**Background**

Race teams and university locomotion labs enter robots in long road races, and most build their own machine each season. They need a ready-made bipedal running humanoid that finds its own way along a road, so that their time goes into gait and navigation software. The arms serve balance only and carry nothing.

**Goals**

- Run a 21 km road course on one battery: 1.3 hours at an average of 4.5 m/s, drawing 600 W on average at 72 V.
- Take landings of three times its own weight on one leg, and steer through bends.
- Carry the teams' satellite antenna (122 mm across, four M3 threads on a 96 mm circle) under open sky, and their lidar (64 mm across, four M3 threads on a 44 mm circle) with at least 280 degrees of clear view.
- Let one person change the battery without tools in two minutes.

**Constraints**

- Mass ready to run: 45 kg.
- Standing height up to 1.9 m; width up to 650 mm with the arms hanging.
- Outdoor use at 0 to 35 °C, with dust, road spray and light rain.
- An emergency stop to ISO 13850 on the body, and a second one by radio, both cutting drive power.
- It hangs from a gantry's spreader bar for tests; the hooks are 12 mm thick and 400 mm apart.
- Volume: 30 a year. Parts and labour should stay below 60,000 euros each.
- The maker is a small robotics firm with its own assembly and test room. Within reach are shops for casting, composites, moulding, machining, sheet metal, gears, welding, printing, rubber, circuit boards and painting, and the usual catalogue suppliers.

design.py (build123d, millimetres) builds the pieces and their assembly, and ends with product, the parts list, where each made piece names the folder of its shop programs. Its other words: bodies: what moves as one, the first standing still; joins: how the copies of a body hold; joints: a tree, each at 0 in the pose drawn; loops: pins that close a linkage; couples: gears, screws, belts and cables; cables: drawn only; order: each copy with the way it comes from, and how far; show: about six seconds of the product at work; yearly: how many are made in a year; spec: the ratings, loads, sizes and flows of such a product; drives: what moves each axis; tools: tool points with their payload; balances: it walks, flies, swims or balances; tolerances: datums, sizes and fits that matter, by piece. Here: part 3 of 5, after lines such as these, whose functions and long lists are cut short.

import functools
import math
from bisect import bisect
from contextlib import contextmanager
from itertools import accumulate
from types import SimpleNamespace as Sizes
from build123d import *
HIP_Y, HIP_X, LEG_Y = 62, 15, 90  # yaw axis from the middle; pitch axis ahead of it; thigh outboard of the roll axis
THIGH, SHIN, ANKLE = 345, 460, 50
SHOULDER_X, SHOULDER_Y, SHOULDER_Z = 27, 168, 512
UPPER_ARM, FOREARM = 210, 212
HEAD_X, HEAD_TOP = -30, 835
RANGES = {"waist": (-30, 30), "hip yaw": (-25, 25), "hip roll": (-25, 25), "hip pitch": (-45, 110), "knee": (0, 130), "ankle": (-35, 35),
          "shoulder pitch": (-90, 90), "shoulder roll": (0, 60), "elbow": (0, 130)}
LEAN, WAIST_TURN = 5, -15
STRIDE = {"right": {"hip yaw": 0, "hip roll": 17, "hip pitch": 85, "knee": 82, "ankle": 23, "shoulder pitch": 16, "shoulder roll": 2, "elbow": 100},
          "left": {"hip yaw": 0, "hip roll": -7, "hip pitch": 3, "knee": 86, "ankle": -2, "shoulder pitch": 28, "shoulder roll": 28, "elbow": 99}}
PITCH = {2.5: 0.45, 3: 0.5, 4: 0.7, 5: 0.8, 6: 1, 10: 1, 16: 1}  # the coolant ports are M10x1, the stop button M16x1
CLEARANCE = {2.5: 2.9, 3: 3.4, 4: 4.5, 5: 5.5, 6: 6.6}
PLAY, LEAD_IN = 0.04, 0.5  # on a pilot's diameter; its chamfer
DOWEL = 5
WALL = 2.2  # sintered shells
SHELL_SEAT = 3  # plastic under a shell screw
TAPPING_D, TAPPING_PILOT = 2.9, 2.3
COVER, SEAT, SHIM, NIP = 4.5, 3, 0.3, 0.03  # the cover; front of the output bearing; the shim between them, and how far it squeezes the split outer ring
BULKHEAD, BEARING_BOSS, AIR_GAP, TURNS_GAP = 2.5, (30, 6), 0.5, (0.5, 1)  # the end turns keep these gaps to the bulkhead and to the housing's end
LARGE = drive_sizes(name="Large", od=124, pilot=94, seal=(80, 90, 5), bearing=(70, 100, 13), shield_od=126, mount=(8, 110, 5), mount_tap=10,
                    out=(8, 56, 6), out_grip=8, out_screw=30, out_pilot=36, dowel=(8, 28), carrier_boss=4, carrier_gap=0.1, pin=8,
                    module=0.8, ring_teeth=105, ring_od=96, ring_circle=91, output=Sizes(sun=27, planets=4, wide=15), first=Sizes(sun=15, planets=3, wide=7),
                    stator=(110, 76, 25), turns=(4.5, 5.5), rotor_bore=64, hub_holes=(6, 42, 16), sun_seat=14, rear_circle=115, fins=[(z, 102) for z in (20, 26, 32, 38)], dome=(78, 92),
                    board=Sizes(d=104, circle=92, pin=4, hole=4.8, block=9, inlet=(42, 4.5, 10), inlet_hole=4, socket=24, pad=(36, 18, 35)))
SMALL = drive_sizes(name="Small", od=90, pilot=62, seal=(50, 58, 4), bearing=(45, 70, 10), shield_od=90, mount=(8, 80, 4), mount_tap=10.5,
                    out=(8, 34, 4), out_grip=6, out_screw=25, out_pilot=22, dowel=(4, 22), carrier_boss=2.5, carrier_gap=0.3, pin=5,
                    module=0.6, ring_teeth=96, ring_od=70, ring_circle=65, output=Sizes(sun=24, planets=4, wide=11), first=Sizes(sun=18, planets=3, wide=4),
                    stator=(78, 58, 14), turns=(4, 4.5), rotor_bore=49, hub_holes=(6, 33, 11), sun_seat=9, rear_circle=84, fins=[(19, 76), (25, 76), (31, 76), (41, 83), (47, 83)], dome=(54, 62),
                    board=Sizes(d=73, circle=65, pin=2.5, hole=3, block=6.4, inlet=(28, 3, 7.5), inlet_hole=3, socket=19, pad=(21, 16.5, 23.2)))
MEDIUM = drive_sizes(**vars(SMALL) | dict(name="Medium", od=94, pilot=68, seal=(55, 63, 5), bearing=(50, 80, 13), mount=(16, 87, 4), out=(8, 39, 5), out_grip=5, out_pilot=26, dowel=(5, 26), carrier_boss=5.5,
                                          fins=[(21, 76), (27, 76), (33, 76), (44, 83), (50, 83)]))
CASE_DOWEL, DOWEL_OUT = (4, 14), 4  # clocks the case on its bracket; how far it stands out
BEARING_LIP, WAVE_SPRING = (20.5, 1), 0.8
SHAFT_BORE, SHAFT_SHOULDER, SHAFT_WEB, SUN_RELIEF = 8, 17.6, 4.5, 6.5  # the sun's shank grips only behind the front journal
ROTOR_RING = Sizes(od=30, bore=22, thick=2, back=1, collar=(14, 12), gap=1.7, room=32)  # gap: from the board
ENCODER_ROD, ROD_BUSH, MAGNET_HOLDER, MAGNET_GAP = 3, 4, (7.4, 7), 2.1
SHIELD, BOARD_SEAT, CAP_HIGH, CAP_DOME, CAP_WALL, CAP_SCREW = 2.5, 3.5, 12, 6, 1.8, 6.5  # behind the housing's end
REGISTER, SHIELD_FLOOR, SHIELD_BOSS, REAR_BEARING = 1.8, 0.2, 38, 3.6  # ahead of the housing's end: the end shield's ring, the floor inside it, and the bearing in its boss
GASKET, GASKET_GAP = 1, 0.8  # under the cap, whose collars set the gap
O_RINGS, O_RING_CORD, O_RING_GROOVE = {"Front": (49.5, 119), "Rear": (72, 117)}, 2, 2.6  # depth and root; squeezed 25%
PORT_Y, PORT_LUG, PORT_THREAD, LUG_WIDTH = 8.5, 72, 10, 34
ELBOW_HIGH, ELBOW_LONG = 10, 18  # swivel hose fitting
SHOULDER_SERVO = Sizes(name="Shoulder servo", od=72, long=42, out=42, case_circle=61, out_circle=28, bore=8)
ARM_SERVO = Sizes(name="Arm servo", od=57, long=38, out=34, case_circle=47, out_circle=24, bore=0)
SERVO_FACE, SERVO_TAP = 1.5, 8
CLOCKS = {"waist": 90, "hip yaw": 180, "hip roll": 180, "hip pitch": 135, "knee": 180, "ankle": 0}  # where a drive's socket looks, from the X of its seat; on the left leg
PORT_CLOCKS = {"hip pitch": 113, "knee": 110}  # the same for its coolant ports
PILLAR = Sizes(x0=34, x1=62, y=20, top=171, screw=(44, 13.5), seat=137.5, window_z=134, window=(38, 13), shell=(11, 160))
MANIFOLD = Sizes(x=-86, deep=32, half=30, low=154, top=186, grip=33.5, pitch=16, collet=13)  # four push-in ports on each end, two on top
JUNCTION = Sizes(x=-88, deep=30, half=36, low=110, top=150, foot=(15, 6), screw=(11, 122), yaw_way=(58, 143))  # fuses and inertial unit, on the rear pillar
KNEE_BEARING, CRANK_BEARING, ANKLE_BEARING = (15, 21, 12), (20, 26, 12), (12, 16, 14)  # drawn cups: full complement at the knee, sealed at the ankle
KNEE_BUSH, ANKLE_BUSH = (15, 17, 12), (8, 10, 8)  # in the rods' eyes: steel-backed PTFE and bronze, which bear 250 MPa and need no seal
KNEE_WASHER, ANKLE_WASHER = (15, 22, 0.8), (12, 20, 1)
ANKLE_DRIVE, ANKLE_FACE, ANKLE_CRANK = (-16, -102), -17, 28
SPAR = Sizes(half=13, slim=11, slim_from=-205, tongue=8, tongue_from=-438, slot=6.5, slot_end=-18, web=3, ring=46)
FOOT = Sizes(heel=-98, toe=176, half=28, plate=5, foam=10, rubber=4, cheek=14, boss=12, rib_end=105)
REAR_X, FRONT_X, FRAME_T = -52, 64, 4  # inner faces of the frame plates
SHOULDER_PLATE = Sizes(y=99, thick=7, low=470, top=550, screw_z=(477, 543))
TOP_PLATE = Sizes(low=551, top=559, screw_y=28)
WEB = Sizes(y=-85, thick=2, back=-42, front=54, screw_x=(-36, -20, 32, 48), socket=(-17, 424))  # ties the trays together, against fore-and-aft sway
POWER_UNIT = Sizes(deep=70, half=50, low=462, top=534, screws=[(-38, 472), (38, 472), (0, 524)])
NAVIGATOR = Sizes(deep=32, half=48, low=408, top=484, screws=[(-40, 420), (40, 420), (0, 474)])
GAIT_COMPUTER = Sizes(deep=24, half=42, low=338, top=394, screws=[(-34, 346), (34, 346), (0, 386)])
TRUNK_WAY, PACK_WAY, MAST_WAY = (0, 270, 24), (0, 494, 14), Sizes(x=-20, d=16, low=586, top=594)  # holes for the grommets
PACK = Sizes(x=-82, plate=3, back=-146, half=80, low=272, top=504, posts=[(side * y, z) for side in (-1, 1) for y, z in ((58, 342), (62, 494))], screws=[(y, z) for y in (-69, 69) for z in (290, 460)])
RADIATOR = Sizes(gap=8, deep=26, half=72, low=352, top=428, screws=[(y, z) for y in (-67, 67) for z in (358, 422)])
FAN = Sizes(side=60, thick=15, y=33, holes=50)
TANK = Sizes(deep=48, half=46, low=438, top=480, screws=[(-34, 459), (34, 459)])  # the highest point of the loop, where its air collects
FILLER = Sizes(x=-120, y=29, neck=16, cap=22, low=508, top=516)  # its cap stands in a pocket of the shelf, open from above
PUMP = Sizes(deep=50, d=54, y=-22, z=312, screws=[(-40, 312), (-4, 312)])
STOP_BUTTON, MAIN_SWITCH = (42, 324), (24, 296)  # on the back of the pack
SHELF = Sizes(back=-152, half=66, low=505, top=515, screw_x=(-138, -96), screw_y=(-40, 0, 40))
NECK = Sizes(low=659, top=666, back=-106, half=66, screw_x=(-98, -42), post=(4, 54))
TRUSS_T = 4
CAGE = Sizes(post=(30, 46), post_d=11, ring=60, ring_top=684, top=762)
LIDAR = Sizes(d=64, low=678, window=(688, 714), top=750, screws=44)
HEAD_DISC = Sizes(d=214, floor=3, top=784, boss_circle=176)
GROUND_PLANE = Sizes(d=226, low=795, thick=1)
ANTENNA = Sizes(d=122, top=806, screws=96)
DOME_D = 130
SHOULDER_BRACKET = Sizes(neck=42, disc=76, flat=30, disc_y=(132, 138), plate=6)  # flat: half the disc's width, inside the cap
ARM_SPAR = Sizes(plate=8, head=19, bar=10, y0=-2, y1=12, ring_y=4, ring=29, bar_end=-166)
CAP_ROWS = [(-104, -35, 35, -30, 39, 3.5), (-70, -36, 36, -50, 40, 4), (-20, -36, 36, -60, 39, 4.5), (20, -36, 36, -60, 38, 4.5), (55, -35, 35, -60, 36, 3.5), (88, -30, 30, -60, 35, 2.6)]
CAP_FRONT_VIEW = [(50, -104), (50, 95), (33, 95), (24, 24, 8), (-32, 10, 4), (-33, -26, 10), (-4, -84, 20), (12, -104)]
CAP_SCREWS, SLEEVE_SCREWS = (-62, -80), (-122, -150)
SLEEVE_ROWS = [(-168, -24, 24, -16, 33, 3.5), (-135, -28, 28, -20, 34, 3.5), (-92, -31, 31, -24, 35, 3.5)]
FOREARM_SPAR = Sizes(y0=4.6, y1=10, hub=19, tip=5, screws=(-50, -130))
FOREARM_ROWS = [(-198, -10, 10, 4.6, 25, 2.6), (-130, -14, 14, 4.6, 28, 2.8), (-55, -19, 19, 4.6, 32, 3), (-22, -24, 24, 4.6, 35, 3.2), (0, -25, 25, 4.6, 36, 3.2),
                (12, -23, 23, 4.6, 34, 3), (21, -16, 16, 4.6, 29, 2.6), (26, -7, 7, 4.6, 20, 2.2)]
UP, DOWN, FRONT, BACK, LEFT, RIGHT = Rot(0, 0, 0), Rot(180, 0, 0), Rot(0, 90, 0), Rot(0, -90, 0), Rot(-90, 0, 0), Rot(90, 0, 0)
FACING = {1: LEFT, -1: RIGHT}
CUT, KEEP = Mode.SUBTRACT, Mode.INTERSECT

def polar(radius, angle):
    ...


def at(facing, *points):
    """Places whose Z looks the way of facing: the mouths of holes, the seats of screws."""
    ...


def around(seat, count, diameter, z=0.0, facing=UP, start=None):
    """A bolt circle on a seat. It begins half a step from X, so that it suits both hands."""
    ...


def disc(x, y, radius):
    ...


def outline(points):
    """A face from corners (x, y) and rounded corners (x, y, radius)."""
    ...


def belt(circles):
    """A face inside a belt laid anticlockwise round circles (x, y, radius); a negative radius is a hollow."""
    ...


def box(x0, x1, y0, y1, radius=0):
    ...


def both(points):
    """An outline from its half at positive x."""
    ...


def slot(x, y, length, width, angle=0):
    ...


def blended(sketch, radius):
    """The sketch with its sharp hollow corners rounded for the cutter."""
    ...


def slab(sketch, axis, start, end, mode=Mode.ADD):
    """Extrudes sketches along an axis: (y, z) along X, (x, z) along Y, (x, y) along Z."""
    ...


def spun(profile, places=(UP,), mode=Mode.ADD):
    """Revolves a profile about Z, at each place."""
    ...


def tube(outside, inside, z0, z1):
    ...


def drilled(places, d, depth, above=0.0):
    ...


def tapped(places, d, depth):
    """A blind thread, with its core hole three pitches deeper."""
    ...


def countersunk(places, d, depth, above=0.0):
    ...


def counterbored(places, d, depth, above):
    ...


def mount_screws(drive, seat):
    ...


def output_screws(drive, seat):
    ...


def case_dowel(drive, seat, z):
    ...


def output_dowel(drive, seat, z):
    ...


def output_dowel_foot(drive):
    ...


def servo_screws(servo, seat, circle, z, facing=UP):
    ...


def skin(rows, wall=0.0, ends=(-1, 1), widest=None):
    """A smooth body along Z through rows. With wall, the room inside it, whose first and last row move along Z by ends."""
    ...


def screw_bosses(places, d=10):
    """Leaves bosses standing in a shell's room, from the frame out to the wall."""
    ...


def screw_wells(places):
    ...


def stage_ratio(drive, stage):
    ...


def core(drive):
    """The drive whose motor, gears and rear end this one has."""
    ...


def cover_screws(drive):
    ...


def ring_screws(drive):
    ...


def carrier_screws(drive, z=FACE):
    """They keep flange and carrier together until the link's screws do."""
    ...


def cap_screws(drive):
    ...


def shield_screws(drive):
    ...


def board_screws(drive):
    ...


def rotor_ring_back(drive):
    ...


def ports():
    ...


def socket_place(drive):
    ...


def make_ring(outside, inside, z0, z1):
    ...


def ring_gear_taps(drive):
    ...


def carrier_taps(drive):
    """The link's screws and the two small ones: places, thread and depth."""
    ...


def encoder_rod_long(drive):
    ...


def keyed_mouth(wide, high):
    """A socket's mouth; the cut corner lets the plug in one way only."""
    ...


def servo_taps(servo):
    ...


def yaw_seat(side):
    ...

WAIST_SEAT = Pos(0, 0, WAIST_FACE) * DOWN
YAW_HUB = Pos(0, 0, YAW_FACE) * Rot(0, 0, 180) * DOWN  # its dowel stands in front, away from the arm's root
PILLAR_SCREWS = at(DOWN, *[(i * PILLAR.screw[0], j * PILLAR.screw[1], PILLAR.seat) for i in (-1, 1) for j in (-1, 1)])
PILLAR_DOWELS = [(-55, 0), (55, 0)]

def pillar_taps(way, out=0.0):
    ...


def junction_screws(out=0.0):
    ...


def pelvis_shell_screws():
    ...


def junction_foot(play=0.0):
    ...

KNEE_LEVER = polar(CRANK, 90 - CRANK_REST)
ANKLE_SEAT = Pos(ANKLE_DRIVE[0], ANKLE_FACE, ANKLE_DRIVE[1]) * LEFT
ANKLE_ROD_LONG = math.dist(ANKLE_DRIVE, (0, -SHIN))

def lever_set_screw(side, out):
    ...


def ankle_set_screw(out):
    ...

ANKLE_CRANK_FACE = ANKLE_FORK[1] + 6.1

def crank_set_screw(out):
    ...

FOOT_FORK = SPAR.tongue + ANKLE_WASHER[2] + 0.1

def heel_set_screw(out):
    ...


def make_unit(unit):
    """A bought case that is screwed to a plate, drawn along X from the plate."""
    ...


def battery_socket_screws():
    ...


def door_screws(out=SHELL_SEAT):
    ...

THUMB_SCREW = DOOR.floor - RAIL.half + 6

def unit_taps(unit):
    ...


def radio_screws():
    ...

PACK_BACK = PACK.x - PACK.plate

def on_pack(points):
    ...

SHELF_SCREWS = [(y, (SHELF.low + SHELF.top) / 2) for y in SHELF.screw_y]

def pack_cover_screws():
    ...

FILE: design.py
def make_pack_cover():
    with BuildPart() as part:
        slab(box(-PACK.half, PACK.half, PACK.low, PACK.top, 14), "X", PACK.back, PACK_BACK)
        fillet(part.faces().sort_by(Axis.X)[0].edges(), 9)
        with BuildPart(mode=CUT) as room:
            slab(box(WALL - PACK.half, PACK.half - WALL, PACK.low + WALL, PACK.top - WALL, 14 - WALL), "X", PACK.back + WALL, PACK_BACK)
            fillet(room.faces().sort_by(Axis.X)[0].edges(), 9 - WALL)
            slab([slot(y * 1.07, z, 20, 10) for y, z in PACK.screws], "X", PACK.back, PACK_BACK, CUT)
        counterbored(pack_cover_screws(), 3, 6, 70)
        slab([slot(side * FAN.y, RADIATOR.low + 14 + 8 * k, 52, 4.5) for side in (-1, 1) for k in range(7)], "X", PACK.back, PACK.back + 5, CUT)  # air outlet
        slab([disc(*centre, 8.25) for centre in (STOP_BUTTON, MAIN_SWITCH)], "X", PACK.back, PACK.back + 5, CUT)
        slab(box(-118, PACK_BACK, PUMP.y - 26, PUMP.y + 14), "Z", PACK.low, PACK.low + 5, CUT)
        slab(slot(FILLER.x + 25, FILLER.y, 50 + FILLER.neck + 2, FILLER.neck + 2), "Z", PACK.top - 5, PACK.top, CUT)
    return part.part


def fan_screws(y, x):
    z = (RADIATOR.low + RADIATOR.top) / 2
    return at(FRONT, *[(x, y + i * FAN.holes / 2, z + i * FAN.holes / 2) for i in (-1, 1)])


def make_radiator():
    """Drawn along X from the pack's plate, like the tank and the pump."""
    r = RADIATOR
    with BuildPart() as part:
        slab(box(-r.half, r.half, r.low, r.top, 3), "X", r.gap, r.gap + r.deep)
        slab(box(-r.half, r.half, r.low, r.top, 3) - box(-60, 60, r.low + 8, r.top - 8, 6), "X", 0, r.gap)  # its shroud seals on the plate
        slab([box(-60, 60, r.low + 17 + 6 * k, r.low + 20 + 6 * k) for k in range(8)], "X", r.gap, r.gap + r.deep, CUT)
        drilled(unit_taps(r), 4, 9)
        drilled(fan_screws(-FAN.y, r.gap + r.deep) + fan_screws(FAN.y, r.gap + r.deep), 3, 7)
    return part.part


def make_fan():
    half, z = FAN.side / 2, (RADIATOR.low + RADIATOR.top) / 2
    with BuildPart() as part:
        slab(box(-half, half, z - half, z + half, 4) - disc(0, z, half - 2), "X", 0, FAN.thick)
        slab(disc(0, z, 12), "X", 0, FAN.thick)
        slab([slot(polar(19, 72 * k)[0], z + polar(19, 72 * k)[1], 21, 9, 72 * k + 20) for k in range(5)], "X", 5, 7)
        drilled(fan_screws(0, FAN.thick), CLEARANCE[3], FAN.thick)
    return part.part


def make_tank():
    f = FILLER
    with BuildPart() as part:
        add(make_unit(TANK))
        spun([(0, TANK.top), (f.neck, TANK.top), (f.neck, f.low), (f.cap, f.low), (f.cap, f.top, 1), (0, f.top)], [Pos(PACK_BACK - f.x, -f.y, 0)])
    return part.part


def make_pump():
    with BuildPart() as part:
        slab(disc(PUMP.y, PUMP.z, PUMP.d / 2), "X", 0, PUMP.deep - 16)
        slab(disc(PUMP.y, PUMP.z, PUMP.d / 2 - 6), "X", 0, PUMP.deep)
        drilled(unit_taps(PUMP), 4, 9)
    return part.part


def make_stop_button():
    with BuildPart() as part:
        spun([(0, -26), (16, -26), (16, 0), (20, 0), (20, 2), (12, 2), (12, 4), (24, 4), (24, 8, 2), (0, 8)])
    return part.part


def make_main_switch():
    with BuildPart() as part:
        spun([(0, -26), (16, -26), (16, 0), (19, 0), (19, 2, 1), (13, 2), (13, 1), (0, 1)])
    return part.part


def make_panel_nut():
    with BuildPart() as part:
        slab(outline([polar(11, 60 * k) for k in range(6)]) - disc(0, 0, 8), "Z", -WALL, -WALL - 4)
    return part.part


def manifold_ports(side):
    """Mouths that look along their X: for the hip two below, for the knee two above, and on top the pack's."""
    m, x = MANIFOLD, MANIFOLD.x - MANIFOLD.deep / 2
    ends = [Pos(x - i * m.pitch / 2, side * (m.half + 2), (m.low + m.top + j * m.pitch) / 2) * Rot(0, 0, 90 * side) for j in (-1, 1) for i in (-1, 1)]
    return [*ends, Pos(x, -12 + side * m.pitch / 2, m.top + 2) * BACK]


def make_manifold():
    m, mouths = MANIFOLD, [p * FRONT for side in (-1, 1) for p in manifold_ports(side)]
    with BuildPart() as part:
        slab(box(-m.half, m.half, m.low, m.top, 1), "X", m.x - m.deep, m.x)
        spun(tube(m.collet, 0, -2, 0), mouths)
        drilled(mouths, 8, 1)
        counterbored(pillar_taps(-1, MANIFOLD.grip), 3, 10, 30)
    return part.part


def junction_sockets(side):
    """Mouths that look along their X, each with its width."""
    j, x = JUNCTION, JUNCTION.x - JUNCTION.deep / 2
    back = {name: (Pos(j.x - j.deep, side * y, j.low + 15) * Rot(90, 0, 0) * Rot(0, 0, 180), LARGE.board.socket) for name, y in (("hip pitch", 20), ("knee", 30))}
    end = {name: (Pos(x, side * j.half, z) * Rot(0, 0, 90 * side), SMALL.board.socket) for name, z in (("hip roll", 117), ("ankle", 130), ("hip yaw", j.yaw_way[1]))}
    return back | end | {"trunk": (Pos(j.x - j.deep, 0, j.top - 10) * Rot(0, 0, 180), 24)}


def make_junction_box():
    j = JUNCTION
    with BuildPart() as part:
        slab(box(-j.half, j.half, j.low, j.top, 2), "X", j.x - j.deep, j.x)
        slab(junction_foot(), "X", j.x, -PILLAR.x1)
        for side in (-1, 1):
            for name, (mouth, wide) in junction_sockets(side).items():
                extrude(mouth * (Plane.YZ * keyed_mouth(wide - 2, 11 if name == "trunk" else 5)), 1, both=True, mode=CUT)
        counterbored(junction_screws(MANIFOLD.grip), 3, MANIFOLD.grip, 30)
    return part.part


def truss_screws(side, plate, out=0.0):
    return at(FACING[side], *[(x, side * (plate.half + out), (plate.low + plate.top) / 2) for x in plate.screw_x])


def make_pack_shelf():
    with BuildPart() as part:
        slab(outline([(PACK_BACK, -SHELF.half), (PACK_BACK, SHELF.half), (SHELF.back, SHELF.half, 5), (SHELF.back, -SHELF.half, 5)]), "Z", SHELF.low, SHELF.top)
        slab([box(-140, -100, *sorted((side * 6, side * 52)), 7) for side in (-1, 1)], "Z", SHELF.low + 2, SHELF.top, CUT)
        slab(disc(FILLER.x, FILLER.y, FILLER.cap / 2 + 1), "Z", SHELF.low, SHELF.top, CUT)
        tapped([p * Pos(0, 0, -PACK.plate) for p in on_pack(SHELF_SCREWS)], 4, 8)
        tapped(truss_screws(1, SHELF) + truss_screws(-1, SHELF), 3, 7)
    return part.part


def make_mast_truss():
    """Drawn flat: X forward, Y up."""
    with BuildPart() as part:
        slab(outline([(-147, SHELF.low, 3), (-89, SHELF.low, 3), (-76, 585, 40), (-32, NECK.low - 4, 4), (-32, NECK.top + 2, 3), (NECK.back, NECK.top + 2, 3)]), "Z", 0, TRUSS_T)
        windows = [[(-134, 520), (-96, 520), (-124, 556)], [(-92, 526), (-87, 562), (-119, 562)], [(-122, 569), (-89, 569), (-113, 604)], [(-84, 575), (-71, 609), (-108, 609)],
                   [(-110, 616), (-85, 616), (-101, 650)], [(-79, 619), (-66, 654), (-95, 654)], [(-72, 616), (-66, 616), (-43, 654), (-59, 654)]]
        slab([outline([(*p, 2) for p in window]) for window in windows], "Z", 0, TRUSS_T, CUT)
        drilled(at(UP, *[(p.position.X, p.position.Z, TRUSS_T) for p in truss_screws(1, SHELF) + truss_screws(1, NECK)]), CLEARANCE[3], TRUSS_T)
    return part.part


HEAD = Pos(HEAD_X, 0, 0)
CAGE_POSTS = [(i * CAGE.post[0], j * CAGE.post[1]) for i in (-1, 1) for j in (-1, 1)]


def neck_screws():
    return at(UP, *[(NECK.post[0], side * NECK.post[1], NECK.top) for side in (-1, 1)])


def lidar_screws(z=NECK.low):
    return around(UP, 4, LIDAR.screws, z, DOWN)


def make_neck_plate():
    with BuildPart() as part:
        slab(outline([(NECK.back, -NECK.half, 5), (14, -NECK.half, 10), (32, -28, 20), (32, 28, 20), (14, NECK.half, 10), (NECK.back, NECK.half, 5)]), "Z", NECK.low, NECK.top)
        slab([box(-98, -76, -50, 50, 7), disc(HEAD_X, 0, 12)], "Z", NECK.low, NECK.top, CUT)
        countersunk(neck_screws(), 4, 7)
        countersunk([HEAD * p for p in lidar_screws()], 3, 7)
        drilled([HEAD * Pos(x, y, NECK.top) for x, y in CAGE_POSTS], 4, 7)
        tapped(truss_screws(1, NECK) + truss_screws(-1, NECK), 3, 7)
    return part.part


def make_lidar_seat():
    with BuildPart() as part:
        rim = 2 * CAGE.ring
        spun([(24, NECK.top), (rim, NECK.top), (rim - 4, CAGE.ring_top, 1.5), (rim - 12, CAGE.ring_top), (rim - 14, NECK.top + 3), (LIDAR.d + 2, NECK.top + 3), (LIDAR.d, LIDAR.low), (24, LIDAR.low)])
        slab([slot(x * 1.05, y * 1.05, CAGE.post_d + 6, CAGE.post_d + 0.6, math.degrees(math.atan2(y, x))) for x, y in CAGE_POSTS], "Z", NECK.top, CAGE.ring_top, CUT)
        drilled(lidar_screws(NECK.top), CLEARANCE[3], 20)
    return part.part


def make_lidar():
    (low, high), d = LIDAR.window, LIDAR.d
    with BuildPart() as part:
        spun([(0, LIDAR.low), (d, LIDAR.low), (d, low), (d - 6, low), (d - 6, high), (d, high), (d, LIDAR.top, 3), (0, LIDAR.top)])
        slab([slot(*polar(d / 2, 15 * k), 10, 3.5, 15 * k) for k in range(24)], "Z", high + 4, LIDAR.top, CUT)
        drilled(lidar_screws(LIDAR.low), 3, 8)
    return part.part


def make_lidar_window():
    return make_ring(LIDAR.d - 1, LIDAR.d - 6, *LIDAR.window)


def ground_plane_screws():
    return around(UP, 4, HEAD_DISC.boss_circle, GROUND_PLANE.low + GROUND_PLANE.thick)


RECEIVER = Sizes(x=-10, y=74, long=40, wide=22, high=26)


def make_head_disc():
    h, floor = HEAD_DISC, CAGE.top + HEAD_DISC.floor
    with BuildPart() as part:
        section = outline([(8, CAGE.top), (h.d / 2, CAGE.top, 12), (h.d / 2, h.top, 7), (h.d / 2 - 16, h.top), (h.d / 2 - 16, h.top - WALL), (h.d / 2 - WALL, h.top - WALL, 5), (h.d / 2 - WALL, floor, 9), (8, floor)])
        revolve(Plane.XZ * section, Axis.Z)
        spun(tube(11, 0, floor - 1 - GROUND_PLANE.low - GROUND_PLANE.thick, -GROUND_PLANE.thick), ground_plane_screws())
        drilled(ground_plane_screws(), TAPPING_PILOT, 12)
        drilled(at(UP, *[(x, y, floor) for x, y in CAGE_POSTS]), CLEARANCE[4], h.floor)
        drilled(receiver_screws(), CLEARANCE[3], h.floor)
    return part.part


def receiver_screws():
    return at(UP, *[(RECEIVER.x + dx, RECEIVER.y, CAGE.top + HEAD_DISC.floor) for dx in (-13, 13)])


def make_receiver():
    r = RECEIVER
    with BuildPart() as part:
        slab(box(r.x - r.long / 2, r.x + r.long / 2, r.y - r.wide / 2, r.y + r.wide / 2, 3), "Z", CAGE.top - r.high, CAGE.top)
        drilled([p * Pos(0, 0, -HEAD_DISC.floor) for p in receiver_screws()], 3, 7)
    return part.part


def antenna_screws(z=GROUND_PLANE.low):
    return around(UP, 4, ANTENNA.screws, z, DOWN)


def make_ground_plane():
    t = GROUND_PLANE.thick
    with BuildPart() as part:
        slab(disc(0, 0, GROUND_PLANE.d / 2) - disc(0, 0, 8), "Z", 0, t)
        drilled(around(UP, 4, HEAD_DISC.boss_circle, t) + around(UP, 4, ANTENNA.screws, t), CLEARANCE[3], t)
    return part.part


def make_antenna():
    low = GROUND_PLANE.low + GROUND_PLANE.thick
    with BuildPart() as part:
        spun([(0, low), (ANTENNA.d, low), (ANTENNA.d, ANTENNA.top + 3, LEAD_IN), (84, ANTENNA.top + 3), (84, ANTENNA.top + 10), (56, ANTENNA.top + 10), (56, ANTENNA.top + 18), (0, ANTENNA.top + 18)])
        drilled(antenna_screws(low), 3, 8)
    return part.part


def make_dome():
    r, z, seat = DOME_D / 2, ANTENNA.top, ANTENNA.d / 2 + 0.25
    with BuildPart() as part:
        with BuildSketch(Plane.XZ):
            with BuildLine():
                Spline((0, HEAD_TOP), (40, HEAD_TOP - 6), (r - 4, z + 11), (r, z), tangents=((1, 0), (0, -1)))
                Polyline((r, z), (seat, z), (seat, z + 3), (seat - 2, z + 3), (seat - 2, z + 9))
                Spline((seat - 2, z + 9), (39, HEAD_TOP - 8), (0, HEAD_TOP - 2), tangents=((-1, 1.3), (-1, 0)))
                Line((0, HEAD_TOP - 2), (0, HEAD_TOP))
            make_face()
        revolve(axis=Axis.Z)
    return part.part


# ================================================================ arms; turned half round, each piece serves the other side
SHOULDER_SEAT = Pos(0, SHOULDER_PLATE.y - SHOULDER_Y, 0) * LEFT
ROLL_SERVO_SEAT = Pos(ARM_SERVO.long / 2, 0, 0) * FRONT
ELBOW_SEAT = Pos(0, ARM_SPAR.y0, 0) * LEFT
SERVO_GRIP = 6


def make_shoulder_bracket():
    """The black drum between chest and cap, and the cheek that holds the roll servo."""
    b, cheek = SHOULDER_BRACKET, -ARM_SERVO.long / 2
    y0, y1 = (y - SHOULDER_Y for y in b.disc_y)
    with BuildPart() as part:
        slab(disc(0, 0, b.neck / 2), "Y", SHOULDER_SEAT.position.Y + SERVO_FACE, y0)
        slab(disc(0, 0, b.disc / 2) & box(-b.flat, b.flat, -b.disc, b.disc), "Y", y0, y1)
        slab(disc(0, 0, ARM_SERVO.od / 2) + box(y1, 0, -ARM_SERVO.od / 2, ARM_SERVO.od / 2), "X", cheek - b.plate, cheek)
        counterbored(servo_screws(SHOULDER_SERVO, SHOULDER_SEAT, "out_circle", SERVO_FACE + SERVO_GRIP), 4, SERVO_GRIP, 35)
        countersunk(servo_screws(ARM_SERVO, ROLL_SERVO_SEAT, "case_circle", -ARM_SERVO.long - b.plate, DOWN), 4, b.plate)
        slab(disc(0, 0, SHOULDER_SERVO.bore / 2), "Y", -SHOULDER_Y, y1, CUT)
    return part.part


def arm_shell_screws(heights):
    return at(LEFT, *[(0, ARM_SPAR.y1 + SHELL_SEAT, z) for z in heights])


def make_arm_spar():
    a, x0, elbow = ARM_SPAR, ARM_SERVO.long / 2 + SERVO_FACE, Pos(0, 0, -UPPER_ARM) * ELBOW_SEAT
    bar = outline([(x0 + a.plate, 0), (x0, 0), (x0, -36, 7), (-a.bar, -52, 10), (-a.bar, -UPPER_ARM), (a.bar, -UPPER_ARM), (a.bar, -76, 30), (x0 + a.plate, -46, 20)])
    with BuildPart() as part:
        slab(blended(bar + disc(0, -UPPER_ARM, a.ring), 9), "Y", a.y0, a.y1)
        slab(box(-40, 40, -UPPER_ARM - 40, a.bar_end), "Y", a.ring_y, a.y1, CUT)
        slab(blended(disc(0, 0, a.head) + box(a.y0, a.y1, -32, 0), 5), "X", x0, x0 + a.plate)
        slab(disc(0, -UPPER_ARM, ARM_SERVO.out / 2 + 1), "Y", a.y0, a.y1, CUT)
        countersunk(servo_screws(ARM_SERVO, ROLL_SERVO_SEAT, "out_circle", SERVO_FACE + SERVO_GRIP), 4, SERVO_GRIP, a.plate - SERVO_GRIP)
        countersunk(servo_screws(ARM_SERVO, elbow, "case_circle", SERVO_GRIP), 4, SERVO_GRIP)
        tapped([p * Pos(0, 0, -SHELL_SEAT) for p in arm_shell_screws(CAP_SCREWS + SLEEVE_SCREWS)], 3, 6.5)
    return part.part


def make_shoulder_cap():
    """A shield, open toward the chest, that rises to a fin."""
    with BuildPart() as part:
        add(skin(CAP_ROWS))
        with BuildPart(mode=CUT):
            add(skin(CAP_ROWS, 2))
            screw_bosses(arm_shell_screws(CAP_SCREWS), 9)
        slab(outline(CAP_FRONT_VIEW), "X", -60, 60, KEEP)
        slab(both([(60, -120), (60, 0), (36, 30, 20), (4, 86, 4)]), "Y", -60, 60, KEEP)
        screw_wells(arm_shell_screws(CAP_SCREWS))
    return part.part


def make_arm_sleeve():
    with BuildPart() as part:
        add(skin(SLEEVE_ROWS))
        with BuildPart(mode=CUT):
            add(skin(SLEEVE_ROWS, 2))
            screw_bosses(arm_shell_screws(SLEEVE_SCREWS), 9)
        slab(outline([(50, -180), (50, -80), (-9, -80), (-1, -180)]), "X", -60, 60, KEEP)
        slab(both([(8, -167, 10), (40, -143), (40, -80)]), "Y", -60, 60, KEEP)
        screw_wells(arm_shell_screws(SLEEVE_SCREWS))
    return part.part


def forearm_blade(grow=0.0):
    return belt([(0, 0, FOREARM_SPAR.hub + grow), (-28 - grow, -34, -17), (0, -160, FOREARM_SPAR.tip + grow), (28 + grow, -34, -17)])


def forearm_screws():
    return at(RIGHT, *[(0, FOREARM_SPAR.y0, z) for z in FOREARM_SPAR.screws])


def forearm_hub_screws():
    return servo_screws(ARM_SERVO, ELBOW_SEAT, "out_circle", FOREARM_SPAR.y1 - ARM_SPAR.y0)


def make_forearm_spar():
    f = FOREARM_SPAR
    with BuildPart() as part:
        slab(forearm_blade(), "Y", f.y0, f.y1)
        slab(disc(0, 0, ARM_SERVO.out / 2), "Y", ARM_SPAR.y0 + SERVO_FACE, f.y0)
        countersunk(forearm_hub_screws(), 4, 11)
        drilled(forearm_screws(), CLEARANCE[3], 5)
    return part.part

def make_forearm_shell():
    f = FOREARM_SPAR
    with BuildPart() as part:
        add(skin(FOREARM_ROWS))
        with BuildPart(mode=CUT):
            add(skin(FOREARM_ROWS, 1.8, (-1, -2)))
            slab([disc(0, z, 4) for z in f.screws], "Y", f.y1, 50, CUT)
        slab(forearm_blade(0.3), "Y", 0, f.y1, CUT)
        drilled([p * Pos(0, 0, f.y0 - f.y1) for p in forearm_screws()], TAPPING_PILOT, 10)
    return part.part


def make_forearm_tip():
    z, x0, x1, y0, y1, n = FOREARM_ROWS[0]
    with BuildPart() as part:
        add(skin([(-FOREARM, x0 + 6, x1 - 6, y0 + 6, y1 - 6, 2), (-FOREARM + 3, x0 + 2.5, x1 - 2.5, y0 + 2.5, y1 - 2.5, 2.2), (-FOREARM + 8, x0 + 0.5, x1 - 0.5, y0 + 0.5, y1 - 0.5, 2.4), (z, x0, x1, y0, y1, n)]))
        slab(disc(0, (y0 + y1) / 2, 7.8), "Z", z, z + 8)
    return part.part


SIDES = {"right": -1, "left": 1}
FRAMES, JOINTS = {}, []


def direction(place, vector=(0, 0, 1)):
    return [round(v, 5) for v in (place * Pos(*vector)).position - place.position]


def point(place, p=(0, 0, 0)):
    return [round(v, 3) for v in (place * Pos(*p)).position]


def hinge(name, on, moves, place, axis, **more):
    JOINTS.append({"name": name, "type": "hinge", "on": on, "moves": moves, "at": point(place), "axis": direction(place, axis), **more})


def link(joint, on, moves, offset, axis, angle, limits):
    FRAMES[moves] = FRAMES[on] * Pos(*offset) * Rot(*[angle * v for v in axis])
    hinge(joint, on, moves, FRAMES[moves], axis, range=[limits[0] - angle, limits[1] - angle])


def stand(height):
    JOINTS.clear()
    FRAMES["pelvis"] = Pos(0, 0, height) * Rot(0, LEAN, 0)
    link("waist", "pelvis", "torso", (0, 0, 0), (0, 0, 1), WAIST_TURN, RANGES["waist"])
    JOINTS[-1]["at"] = point(FRAMES["pelvis"] * WAIST_SEAT)
    for name, s in SIDES.items():
        chains = {"pelvis": [("hip yaw", "yaw link", (0, s * HIP_Y, 0), (0, 0, s)), ("hip roll", "roll link", (HIP_X, 0, 0), (-s, 0, 0)), ("hip pitch", "thigh", (0, s * LEG_Y, 0), (0, -1, 0)),
                             ("knee", "shin", (0, 0, -THIGH), (0, 1, 0)), ("ankle", "foot", (0, 0, -SHIN), (0, -1, 0))],
                  "torso": [("shoulder pitch", "shoulder", (SHOULDER_X, s * SHOULDER_Y, SHOULDER_Z), (0, -1, 0)), ("shoulder roll", "upper arm", (0, 0, 0), (s, 0, 0)), ("elbow", "forearm", (0, 0, -UPPER_ARM), (0, -1, 0))]}
        for on, chain in chains.items():
            for joint, body, offset, axis in chain:
                link(f"{name} {joint}", on, f"{name} {body}", offset, axis, STRIDE[name][joint], RANGES[joint])
                on = f"{name} {body}"


stand(0)
HIP_HEIGHT = -min(point(FRAMES["right foot"], (x, y, -ANKLE))[2] for x, y in [(FOOT.heel + 24 + dx, j * (FOOT.half - 18 + dy)) for j in (-1, 1) for dx, dy in (polar(16, a) for a in range(90, 181, 5))])
stand(HIP_HEIGHT)

# ================================================================ pieces
ALU, STEEL = "aluminium 7075-T6", "alloy steel 42CrMo4"
ANODISED, BLACK, RED, SHELL_BLACK = "black anodised", "#17181a paint", "#d8141e paint", "#17181a plastic"
PIECES, PLACES, BODIES, JOINS, COUPLES, LOOPS, DRIVES, CABLES = {}, {}, {body: [] for body in FRAMES}, [], [], [], [], []
ORDER = [[]]


def made(name, material, finish):
    PIECES[name] = {"folder": name.lower().replace(" ", "_"), "material": material, "finish": finish}


def bought(name, what, material, finish, grams, *threads):
    PIECES[name] = {"bought": what, "material": material, "finish": finish, "grams": grams}
    if threads:
        PIECES[name]["threads"] = [thread for some in threads for thread in some]


def threads(places, d, depth, male=False):
    return [{"male": male, "d": d, "pitch": PITCH[d], "from": point(p), "to": point(p, (0, 0, -depth))} for p in places]


def reducer(drive):
    return f"two-stage planetary reducer set {stage_ratio(drive, drive.first) * stage_ratio(drive, drive.output):.1f}:1, {400 if drive is LARGE else 135} N m peak"


for size, rollers, grams in ((LARGE, "RB7013", (175, 125, 330, 430)), (MEDIUM, "RB5013", (150, 120, 165, 215)), (SMALL, "RB4510", (90, 60, 165, 170))):
    n = size.name
    for piece in ("drive housing", "output cover", "output flange"):
        made(f"{n} {piece}", ALU, ANODISED)
    bought(f"{n} output bearing outer ring", f"crossed roller bearing {rollers}", "steel", "steel", grams[0])
    bought(f"{n} output bearing inner ring", f"crossed roller bearing {rollers}", "steel", "steel", grams[1])
    bought(f"{n} bearing shim", f"laminated shim {size.bearing[1]} x {size.bearing[1] - 9}, peeled to {NIP} more than the measured gap", "stainless steel 304", "steel", 3)
    bought(f"{n} lip seal", "lip seal {} x {} x {}".format(*size.seal), "rubber NBR", "black rubber", 4)
    bought(f"{n} output encoder rod", f"ground stainless rod 3 x {encoder_rod_long(size):.1f}", "stainless steel 304", "steel", 4)
    bought(f"{n} ring gear", reducer(size), "steel", "steel", grams[2], threads(ring_gear_taps(size), 3, 8))
    bought(f"{n} planet carrier", reducer(size), "steel", "steel", grams[3], *[threads(*taps) for taps in carrier_taps(size)])
    PIECES[f"{n} output dowel"] = {"bought": "ISO2338 {}x{}".format(*size.dowel)}
for size, motor, amps, grams in ((LARGE, "frameless servo motor 110 x 25, 14 poles, 72 V, 0.075 N m/A, 12 N m peak", (150, 60), (560, 190, 160, 11)),
                                 (SMALL, "frameless servo motor 78 x 14, 14 poles, 72 V, 0.135 N m/A, 4.7 N m peak", (35, 20), (185, 60, 52, 6))):
    n = size.name
    made(f"{n} end shield", ALU, ANODISED)
    made(f"{n} rotor shaft", STEEL, "blackened steel")
    made(f"{n} driver board", "FR4", "green")
    made(f"{n} cap gasket", "rubber", "black rubber")
    bought(f"{n} stator", motor + ", with thermistor", "steel", "copper", grams[0])
    bought(f"{n} rotor", motor + ", with thermistor", "steel", "steel", grams[1])
    bought(f"{n} first stage", reducer(size), "steel", "steel", grams[2])
    bought(f"{n} sun", reducer(size), "steel", "steel", grams[3])
    bought(f"{n} thermal pad", f"self-adhesive insulating thermal pad 1.25 mm, squeezed to {BOARD_SEAT - SHIELD:g}, 6 W/mK", "silicone", "#b9a6c4 rubber", 2)
    bought(f"{n} motor socket", f"bottom-entry socket for three phase pins, {amps[0]} A peak, and two signal pins", "PA6", "black plastic", 7 if size is LARGE else 3)
    bought(f"{n} drive socket", f"sealed, keyed and latching board socket for power and CAN, {amps[1]} A peak", "PA6", "black plastic", 7 if size is LARGE else 4)
for piece in ("Coolant jacket", "Pelvis", "Waist plate", "Waist yoke", "Yaw bracket", "Roll bracket", "Knee rod", "Ankle crank", "Ankle rod", "Foot", "Battery tray", "Top plate", "Pack shelf", "Neck plate",
              "Shoulder bracket", "Arm spar", "Forearm spar", *[f"{side} {piece}" for side in ("Right", "Left") for piece in ("inner thigh", "outer thigh", "knee crank", "shin", "shoulder plate")]):
    made(piece, ALU, ANODISED)
for piece in ("Front frame plate", "Rear frame plate", "Side web", "Pack plate", "Mast truss"):
    made(piece, "aluminium 6061-T6", ANODISED)
for piece in ("Hip drive cap", "Knee drive cap", "Small drive cap", "Front pelvis shell", "Rear pelvis shell", "Front belly shell", "Rear belly shell", "Visor", "Pack cover", "Lidar seat", "Head disc", "Forearm tip",
              *[f"{side} {half} calf cover" for side in ("Right", "Left") for half in ("outer", "inner")]):
    made(piece, "PA12", BLACK)
for piece in ("Chest shell", "Back shell", "Battery door", "Front thigh cover", "Rear thigh cover", "Shoulder cap", "Arm sleeve", "Forearm shell"):
    made(piece, "PA12", RED)
made("Antenna dome", "PA12", "white paint")
made("Ground plane", "copper", "copper")
made("Midsole", "foam", "#222326 foam")
made("Outsole", "rubber", "black rubber")
for piece in ("Coolant baffle", "Hose guide", "Cable clip", "Thigh grommet"):
    made(piece, "PA12", SHELL_BLACK)
for ring in ("inner", "outer"):
    PIECES[f"Rotor bearing {ring} ring"] = {"bought": "BEARING 6802"}
for which, (_, root) in O_RINGS.items():
    PIECES[f"{which} jacket O-ring"] = {"bought": f"ORING {root}x{O_RING_CORD}", "material": "rubber EPDM"}
PIECES["Dowel"] = {"bought": f"ISO2338 {DOWEL}x12"}
PIECES["Case dowel"] = {"bought": "ISO2338 {}x{}".format(*CASE_DOWEL)}
bought("Rotor wave spring", f"wave spring for a 24 mm bearing seat, free height 2, 25 N at {WAVE_SPRING}", "spring steel", "steel", 0.4)
bought("Encoder rod bush", f"sintered bronze bush {ENCODER_ROD} x {SHAFT_BORE} x {ROD_BUSH}", "bronze", "bronze", 1.2)
bought("Output encoder magnet", "encoder magnet 6 x 2.5, diametral, in a holder for a 3 mm shaft", "steel", "steel", 1.2)
bought("Rotor encoder magnet", f"encoder ring magnet {ROTOR_RING.od} x {ROTOR_RING.bore} x {ROTOR_RING.thick}, 14 poles, axial, on a steel hub", "steel", "steel", 9)
bought("Hose fitting", "push-in swivel elbow M10x1 for 8 mm hose, with sealing ring", "brass", "black plastic", 12, threads([UP], PORT_THREAD, 6, True))
for piece, what, grams in (("Knee needle bearing", "full-complement drawn cup needle bearing DLF1512, closed end", 14), ("Knee crank needle bearing", "full-complement drawn cup needle bearing DL2012", 16),
                           ("Ankle needle bearing", "sealed drawn cup needle bearing HK1214-2RS", 7), ("Knee rod bush", "steel-backed PTFE bush 15 x 17 x 12", 4), ("Ankle rod bush", "steel-backed PTFE bush 8 x 10 x 8", 1.6),
                           ("Knee crank stub", "hardened and ground hollow bearing pin 20 x 10 x 30", 55)):
    bought(piece, what, "steel", "steel", grams)
for piece, size in (("Knee thrust washer", KNEE_WASHER), ("Ankle thrust washer", ANKLE_WASHER)):
    bought(piece, "PTFE-faced thrust washer {} x {} x {}".format(*size), "bronze", "bronze", 1.4)
PINS = {"Knee pin": (KNEE_BEARING[0], 50), "Knee lever pin": (KNEE_BEARING[0], 2 * SPAR.half), "Knee crank pin": (KNEE_BEARING[0], 36),
        "Ankle pin": (ANKLE_BEARING[0], 46), "Heel pin": (ANKLE_BUSH[0], 2 * FOOT.cheek), "Ankle crank pin": (ANKLE_BUSH[0], 20)}
# Each pin is set with a medium-strength retaining compound, and lets go warm. A set screw, the closed cups or the thigh's wall keeps it from walking out.
for piece, (d, length) in PINS.items():
    bought(piece, f"hardened and ground bearing pin {d} g6 x {length}", "steel", "steel", round(d * d * length / 162))
GROMMETS = {"Trunk grommet": (TRUNK_WAY[2], FRAME_T, 11.5), "Pack grommet": (PACK_WAY[2], PACK.plate, 11), "Mast grommet": (MAST_WAY.d, MAST_WAY.top - MAST_WAY.low, 7.5)}
for piece, (hole, *_) in GROMMETS.items():
    bought(piece, f"split sealing grommet for a {hole} mm hole", "rubber EPDM", "black rubber", 2)
for servo, peak, grams in ((SHOULDER_SERVO, 30, (400, 90)), (ARM_SERVO, 20, (270, 55))):
    what = f"servo actuator {servo.od} x {servo.long} with planetary gearing, driver and two encoders, 72 V, {peak} N m peak"
    bought(f"{servo.name} case", what, "aluminium", ANODISED, grams[0], threads(servo_taps(servo), 4, SERVO_TAP))
    bought(f"{servo.name} output", what, "aluminium", ANODISED, grams[1], threads(servo_screws(servo, UP, "out_circle", SERVO_FACE), 4, SERVO_TAP))
bought("Battery", "lithium battery 72 V 13 Ah, 936 Wh, in a closed case with protection board, remote on-off input, thermistors, 100 A fuse and keyed plug", "PA6-GF30", "dark grey plastic", 5000, threads(door_screws(0), 3, 7))
bought("Battery socket", "keyed blind-mate battery socket, 150 A peak, with signal pins", "PA6-GF30", "black plastic", 22, threads([p * Pos(0, 0, -WEB.thick) for p in battery_socket_screws()], 3, 7))
bought("Battery thumb screw", f"captive knurled thumb screw M4x{THUMB_SCREW} with locking patch", "steel", "blackened steel", 12, threads([Pos(0, 0, 8 - THUMB_SCREW)], 4, 8, True))
bought("Power unit", "sealed power unit 72 V 100 A: two-channel contactor with 3 s safety timer, precharge, brake chopper, 24 V 8 A converter, a fuse for each outlet", "aluminium", "aluminium", 750, threads(unit_taps(POWER_UNIT), 4, 9))
bought("Navigation computer", "embedded navigation computer 24 V 30 W with heat sink", "aluminium", "aluminium", 380, threads(unit_taps(NAVIGATOR), 4, 9))
bought("Gait computer", "real-time gait computer 24 V 12 W with four CAN ports", "aluminium", "aluminium", 190, threads(unit_taps(GAIT_COMPUTER), 4, 9))
bought("Junction box", "sealed power and CAN junction box with ten fused outlets and inertial unit", "PA6-GF30", "black plastic", 120)
bought("Camera", "camera module 5 V 2 W", "aluminium", "black plastic", 35)
bought("Chest sensor", "range sensor 5 V, 14 mm barrel", "ABS", "black plastic", 6)
bought("Radio", "radio stop receiver 24 V 2 W", "PA6-GF30", "#c9ced6 plastic", 45, threads([p * Pos(0, 0, -14) for p in radio_screws()], 3, 8))
bought("Stop button", "two-channel stop button, 16 mm", "PA6", "#c0281e plastic", 25, threads([UP], 16, 26, True))
bought("Main switch", "sealed latching push switch, 16 mm", "PA6", "black plastic", 12, threads([UP], 16, 26, True))
for piece in ("Stop button nut", "Main switch nut"):
    bought(piece, "panel nut M16x1, sold with the button", "brass", "steel", 3, threads([Pos(0, 0, -WALL)], 16, 4))
bought("Radiator", "brazed aluminium radiator 144 x 76 x 26, filled", "aluminium", "black paint", 380, threads(unit_taps(RADIATOR), 4, 9),
       threads(fan_screws(-FAN.y, RADIATOR.gap + RADIATOR.deep) + fan_screws(FAN.y, RADIATOR.gap + RADIATOR.deep), 3, 7))
bought("Fan", "fan 60 x 15, 24 V 6 W", "PBT-GF30", "black plastic", 45)
bought("Coolant tank", "coolant header tank 0.15 L with filler neck, cap, level and temperature sensor, filled", "aluminium", "aluminium", 290, threads(unit_taps(TANK), 4, 9))
bought("Coolant pump", "coolant pump 24 V 25 W, 6 L/min", "PPS-GF40", "black plastic", 260, threads(unit_taps(PUMP), 4, 9))
bought("Hose manifold", "push-in manifold, supply and return, four circuits", "aluminium", "dark grey paint", 130)
bought("Lidar", "360 degree lidar 24 V 10 W", "aluminium", "aluminium", 240, threads(lidar_screws(LIDAR.low), 3, 8))
bought("Lidar window", "360 degree lidar 24 V 10 W", "PC", "#0c0d12 plastic", 15)
bought("Satellite antenna", "multi-band satellite antenna, 122 mm", "aluminium", "copper", 170, threads(antenna_screws(GROUND_PLANE.low + GROUND_PLANE.thick), 3, 8))
bought("Satellite receiver", "RTK satellite receiver 5 V 1 W", "PA6-GF30", "black plastic", 30, threads([p * Pos(0, 0, -HEAD_DISC.floor) for p in receiver_screws()], 3, 7))
bought("Lifting eye", "lifting eye M6 with long collar", "steel", "blackened steel", 40, threads([UP], 6, 8, True))
STANDOFFS = {"Pack post": (9, REAR_X - FRAME_T - PACK.x), "Neck post": (CAGE.post_d, NECK.low - TOP_PLATE.top), "Cage post": (CAGE.post_d, CAGE.top - NECK.top)}
for piece, (d, length) in STANDOFFS.items():
    bought(piece, f"round standoff M4 male-female, {d} x {length}", "aluminium", ANODISED, round(d * d * length / 480), threads([UP], 4, FRAME_T + 2, True), threads([Pos(0, 0, length)], 4, 10))


# ================================================================ order of assembly
def place(piece, body, where):
    """One copy on a body; gives its name."""
    PLACES.setdefault(piece, []).append(where)
    BODIES.setdefault(body, []).append(name := f"{piece}-{len(PLACES[piece])}")
    return name


def step(names, way=None, travel=60, **more):
    ORDER[-1].append({"put": names, **({"from": way, "travel": travel} if way and ORDER[-1] else {}), **more})


def fit(piece, body, where, way=None, travel=60):
    """One copy, brought in along way."""
    step([name := place(piece, body, where)], way, travel)
    return name


def fit_all(piece, body, places, way, travel=40):
    step(names := [place(piece, body, where) for where in places], way, travel)
    return names


def screws(kind, d, length, body, frame, places):
    standard = {"Cap": "ISO4762", "Button": "ISO7380", "Countersunk": "ISO10642", "Set": "ISO4026", "Tapping": "TAPPING"}[kind]
    size = f"{d}x{length}" if kind == "Tapping" else f"M{d}x{length}"
    piece = f"{kind} screw {size}" + (", thread lock" if kind != "Tapping" else "")
    PIECES[piece] = {"bought": f"{standard} {size}", "finish": "blackened steel"}
    return fit_all(piece, body, [frame * p for p in places], direction(frame * places[0]), length + 12)


@contextmanager
def group(name, way, travel):
    """What is built aside first, and then brought in as one."""
    ORDER.append([])
    yield
    steps = ORDER.pop()
    ORDER[-1].append({"group": name, "steps": steps})
    step([f"@{name}"], way, travel)


def bring(*moves):
    """Gives the last step a bent way in: (travel, direction) from its place outward."""
    ORDER[-1][-1] = {"put": ORDER[-1][-1]["put"], "path": [[travel * v for v in way] for travel, way in moves]}


def join(how, first, *others):
    JOINS.extend([first, other, how] for other in others)


def cable(d, *through, finish="black rubber"):
    """Each point is (body, place in that link), with or without a heading."""
    CABLES.append({"d": d, "finish": finish, "through": [[p[0], point(FRAMES[p[0]], p[1]), *([direction(FRAMES[p[0]], tuple(Vector(p[2]).normalized()))] if len(p) > 2 else [])] for p in through]})


def build_drive(drive, joint, body, seat, out_body, out, side=1, cap="Small drive cap", follows=None):
    """A drive, built on the bench, with flange sealant between its aluminium pieces."""
    kind, motor = joint.removeprefix("left ").removeprefix("right "), core(drive)
    case, jacket = (seat * Rot(0, 0, side * clocks.get(kind, 0)) for clocks in (CLOCKS, PORT_CLOCKS))
    n, m, rotor, stage = drive.name, motor.name, f"{joint} rotor", f"{joint} first stage"
    rear, end, front, back = case * Pos(0, 0, motor.end - drive.end), case * Pos(0, 0, -drive.end), direction(case), direction(case, (0, 0, -1))
    DRUMS[joint] = housing = fit(f"{n} drive housing", body, case)
    join("glue", housing, fit(f"{n} ring gear", body, case, front))
    screws("Countersunk", 3, 10, body, case, ring_screws(drive))
    join("glue", housing, stator := fit(f"{m} stator", body, rear, back))
    if drive is LARGE:
        step([place(f"{which} jacket O-ring", body, case * Pos(0, 0, -z)) for which, (z, _) in O_RINGS.items()], in_place="opened")  # stretched over the housing
        join("glue", housing, fit("Coolant baffle", body, jacket, direction(jacket, (1, 0, 0)), 20))
        DRUMS[joint] = fit("Coolant jacket", body, jacket, back)
        join("glue", housing, DRUMS[joint])
        fit_all("Hose fitting", body, [jacket * p for p in ports()], direction(jacket, (1, 0, 0)), 20)
        PORTS[joint] = [jacket * p * Pos(-ELBOW_LONG, 0, ELBOW_HIGH) * Rot(0, 0, 180) for p in ports()]
    with group(f"{joint} rotor", back, 80):
        shaft = fit(f"{m} rotor shaft", rotor, rear)
        join("glue", shaft, magnets := fit(f"{m} rotor", rotor, rear, back))
        join("press", shaft, sun := fit(f"{m} sun", rotor, rear, front))
        join("glue", shaft, fit("Encoder rod bush", rotor, end * Pos(0, 0, MAGNET_HOLDER[1] - 1), back, 20))
        for where, way in ((case * Pos(0, 0, -drive.gear_end - BEARING_BOSS[1]), front), (end * Pos(0, 0, REAR_BEARING), back)):
            step(rings := [place("Rotor bearing outer ring", body, where), place("Rotor bearing inner ring", rotor, where)], way, 25)
            join("press", shaft, rings[1])
    with group(f"{joint} end shield", back, 30):
        shield = fit(f"{m} end shield", body, rear)
        fit("Rotor wave spring", body, end * Pos(0, 0, REAR_BEARING - WAVE_SPRING), front, 20)
    screws("Cap", 3, 8, body, case, shield_screws(drive))
    join("glue", shaft, fit("Rotor encoder magnet", rotor, case * Pos(0, 0, rotor_ring_back(drive)), back, 20))
    first = fit(f"{m} first stage", stage, rear, front)
    with group(f"{joint} output", front, 110):
        flange = fit(f"{n} output flange", out_body, out)
        step(rollers := [place(f"{n} output bearing outer ring", body, case), place(f"{n} output bearing inner ring", out_body, out)], back, 30)
        carrier = fit(f"{n} planet carrier", out_body, out, back, 40)
        screws("Countersunk", 3, 20, out_body, out, carrier_screws(drive))
        join("press", fit(f"{n} output dowel", out_body, output_dowel(drive, out, output_dowel_foot(drive)), front, 35), flange, carrier)
        rod = fit(f"{n} output encoder rod", out_body, out, back, 100)
    join("press", flange, rollers[1])
    join("glue", rod, flange, fit("Output encoder magnet", out_body, out * Pos(0, 0, MAGNET_GAP - BOARD_SEAT - drive.end), back, 20))
    fit(f"{n} bearing shim", body, case, front, 20)
    cover = fit(f"{n} output cover", body, case, front, 30)
    screws("Countersunk", 3, 10, body, case, cover_screws(drive))
    join("press", cover, fit(f"{n} lip seal", body, case, front, 20))
    join("press", housing, fit("Case dowel", body, case_dowel(drive, case, DOWEL_OUT - CASE_DOWEL[1]), front, 20))
    join("glue", shield, fit(f"{m} thermal pad", body, end * Pos(0, 0, -BOARD_SEAT), back, 20), fit(f"{m} cap gasket", body, end * Pos(0, 0, -SHIELD - GASKET), back, 20))
    with group(f"{joint} board", back, 20):
        join("solder", fit(f"{m} driver board", body, end * Pos(0, 0, -BOARD_SEAT) * DOWN), *[fit(f"{m} {socket} socket", body, rear, back, 20) for socket in ("motor", "drive")])
    screws("Cap", 2.5, 5, body, case, board_screws(drive))
    fit(cap, body, rear, back, 40)
    screws("Cap", 3, 12, body, case, cap_screws(drive))
    hinge(rotor, body, rotor, case, (0, 0, 1))
    hinge(stage, body, stage, case, (0, 0, 1))
    follows, (rated, peak, speed) = follows or joint, RATINGS[kind]
    sense = round(sum(a * b for a, b in zip(front, next(j for j in JOINTS if j["name"] == follows)["axis"])))
    COUPLES.append({"follows": stage, "drive": follows, "ratio": sense * round(stage_ratio(drive, drive.output), 3), "between": [first, carrier], "unit": True})
    COUPLES.append({"follows": rotor, "drive": stage, "ratio": round(stage_ratio(drive, drive.first), 3), "between": [sun, first], "unit": True})
    DRIVES.append({"joint": joint, "by": [stator, magnets], "rated": rated, "peak": peak, "speed": round(math.degrees(speed)), "brake": False})
    SOCKETS[joint] = case * socket_place(drive)


def mount_drive(drive, body, case):
    screws("Countersunk", drive.mount[2], 20, body, case, mount_screws(drive, UP))


def bolt_output(drive, body, out):
    screws("Countersunk" if drive is SMALL else "Cap", drive.out[2], drive.out_screw, body, out, output_screws(drive, UP))


def fit_servo(servo, joint, body, case, out_body, out, way, travel, rating):
    step(pair := [place(f"{servo.name} case", body, case), place(f"{servo.name} output", out_body, out)], way, travel)
    DRIVES.append({"joint": joint, "by": pair, "rated": rating[0], "peak": rating[1], "speed": round(math.degrees(12)), "brake": False})


def axes(frame):
    """The frame's forward, back, left, right, up and down."""
    return [direction(frame, v) for v in ((1, 0, 0), (-1, 0, 0), (0, 1, 0), (0, -1, 0), (0, 0, 1), (0, 0, -1))]


def seat_for(side, seat):
    """A seat that looks along Y, on the leg of that side."""
    x, y, z = seat.position
    return Pos(x, side * y, z) * FACING[side * round(direction(seat)[1])]


# Rated and peak torque in N m, speed in rad/s; the gears pass 92%.
# Hip pitch and knee: 400 N m takes 145 A in a phase. The branch's 60 A hold that torque up to 8 rad/s, and the rated one up to 20, where the back voltage is 68 V of the 72.
# The others: 135 N m takes 34 A, and 80 take 20. Their 20 A hold the peak up to 8 rad/s (hip roll) and 14; the ankle's back voltage is 74 V at 15 rad/s, met by weakening the field.
RATINGS = {"waist": (35, 80, 8), "hip yaw": (35, 80, 10), "hip roll": (50, 135, 10), "hip pitch": (160, 400, 18), "knee": (160, 400, 20), "ankle": (35, 80, 15)}
SOCKETS, PORTS, DRUMS = {}, {}, {}


def build_pelvis():
    pelvis, torso = FRAMES["pelvis"], FRAMES["torso"]
    front, back, left, right, up, down = axes(pelvis)
    tub = fit("Pelvis", "pelvis", pelvis)
    for name, s in SIDES.items():
        with group(f"{name} yaw drive", up, 100):
            build_drive(MEDIUM, f"{name} hip yaw", "pelvis", pelvis * yaw_seat(s), f"{name} yaw link", FRAMES[f"{name} yaw link"] * YAW_HUB)
        mount_drive(MEDIUM, "pelvis", pelvis * yaw_seat(s))
    join("press", tub, *fit_all("Dowel", "pelvis", [pelvis * Pos(x, y, PILLAR.top - 6) for x, y in PILLAR_DOWELS], up, 20))
    with group("waist", up, 30):
        fit("Waist yoke", "torso", torso)
        with group("waist drive", up, 90):
            build_drive(MEDIUM, "waist", "torso", torso * WAIST_SEAT, "pelvis", pelvis * WAIST_SEAT)
        mount_drive(MEDIUM, "torso", torso * WAIST_SEAT)
        fit("Waist plate", "pelvis", pelvis, down, 30)
        bolt_output(MEDIUM, "pelvis", pelvis * WAIST_SEAT)
    screws("Cap", 5, 40, "pelvis", pelvis, PILLAR_SCREWS)
    fit("Front pelvis shell", "pelvis", pelvis, front, 100)
    screws("Button", 3, 8, "pelvis", pelvis, pelvis_shell_screws())
    fit("Rear pelvis shell", "pelvis", pelvis, back, 100)
    fit("Hose manifold", "pelvis", pelvis, back, 30)
    fit("Junction box", "pelvis", pelvis, back, 40)
    screws("Cap", 3, 40, "pelvis", pelvis, pillar_taps(-1, MANIFOLD.grip) + junction_screws(MANIFOLD.grip))


def build_shin(name, s):
    """Shin, ankle drive, foot and the knee's rod, on the bench."""
    body, foot, crank, rod, knee_rod = (f"{name} {part}" for part in ("shin", "foot", "ankle crank", "ankle rod", "knee rod"))
    shin, sole_frame, title = FRAMES[body], FRAMES[foot], name.capitalize()
    front, back, left, right, up, down = axes(shin)
    outward, inward = (left, right)[::s]
    seat, angle = seat_for(s, ANKLE_SEAT), STRIDE[name]["ankle"]
    out = shin * Pos(seat.position) * Rot(0, 180 - angle, 0) * FACING[s]
    pin = out * Pos(ANKLE_CRANK, 0, -ANKLE_FACE)
    FRAMES[crank], FRAMES[rod] = out, Plane(pin.position, Vector(point(sole_frame, (-ANKLE_CRANK, 0, 0))) - pin.position, outward).location
    hinge(crank, body, crank, out, (0, 0, -s))
    hinge(rod, crank, rod, FRAMES[rod], (0, 0, 1))
    LOOPS.append({"between": [rod, foot], "at": point(sole_frame, (-ANKLE_CRANK, 0, 0)), "axis": outward})
    spar = fit(f"{title} shin", body, shin)
    with group(f"{name} ankle drive", inward, 30):
        build_drive(SMALL, f"{name} ankle", body, shin * seat, crank, out, s, follows=crank)
    mount_drive(SMALL, body, shin * seat)
    fork = fit("Ankle crank", crank, out, outward, 40)
    bolt_output(SMALL, crank, out)
    with group(rod, back, 60):
        join("press", fit("Ankle rod", rod, FRAMES[rod]), *fit_all("Ankle rod bush", rod, [FRAMES[rod] * Pos(x, 0, 0) for x in (0, ANKLE_ROD_LONG)], outward, 20))
    join("glue", fork, fit("Ankle crank pin", crank, out * Pos(ANKLE_CRANK, 0, ANKLE_CRANK_FACE - 0.5 - PINS["Ankle crank pin"][1]), outward, 30))
    screws("Set", 3, 5, crank, out, crank_set_screw(5))
    for way, heading in ((1, left), (-1, right)):
        join("glue", spar, fit("Ankle thrust washer", body, shin * Pos(0, way * SPAR.tongue, -SHIN) * FACING[way], heading, 25))
        join("glue", spar, fit("Knee thrust washer", body, shin * Pos(0, way * SPAR.half, 0) * FACING[way], heading, 25))
    with group(foot, axes(sole_frame)[5], 40):
        plate = fit("Foot", foot, sole_frame)
        for way, heading in ((1, left), (-1, right)):
            join("press", plate, fit("Ankle needle bearing", foot, sole_frame * Pos(0, way * (FOOT_FORK + ANKLE_BEARING[2] / 2), 0) * LEFT, heading, 25))
        foam = fit("Midsole", foot, sole_frame * Pos(0, 0, FOOT.rubber - ANKLE), axes(sole_frame)[5], 20)
        join("glue", foam, plate, fit("Outsole", foot, sole_frame * Pos(0, 0, -ANKLE), axes(sole_frame)[5], 20))
    join("glue", spar, fit("Ankle pin", body, shin * Pos(0, -PINS["Ankle pin"][1] / 2, -SHIN) * LEFT, outward, 55))
    screws("Set", 3, 6, body, shin, ankle_set_screw(6))
    join("glue", plate, fit("Heel pin", foot, sole_frame * Pos(-ANKLE_CRANK, -FOOT.cheek, 0) * LEFT, outward, 40))
    screws("Set", 3, 5, foot, sole_frame, heel_set_screw(5))
    with group(knee_rod, up, 50):
        join("press", fit("Knee rod", knee_rod, FRAMES[knee_rod]), *fit_all("Knee rod bush", knee_rod, [FRAMES[knee_rod] * Pos(x, 0, 0) for x in (0, THIGH)], outward, 25))
    join("glue", spar, fit("Knee lever pin", body, shin * Pos(KNEE_LEVER[0], -SPAR.half, KNEE_LEVER[1]) * LEFT, outward, 40))
    screws("Set", 3, 6, body, shin, lever_set_screw(s, 6))
    return spar
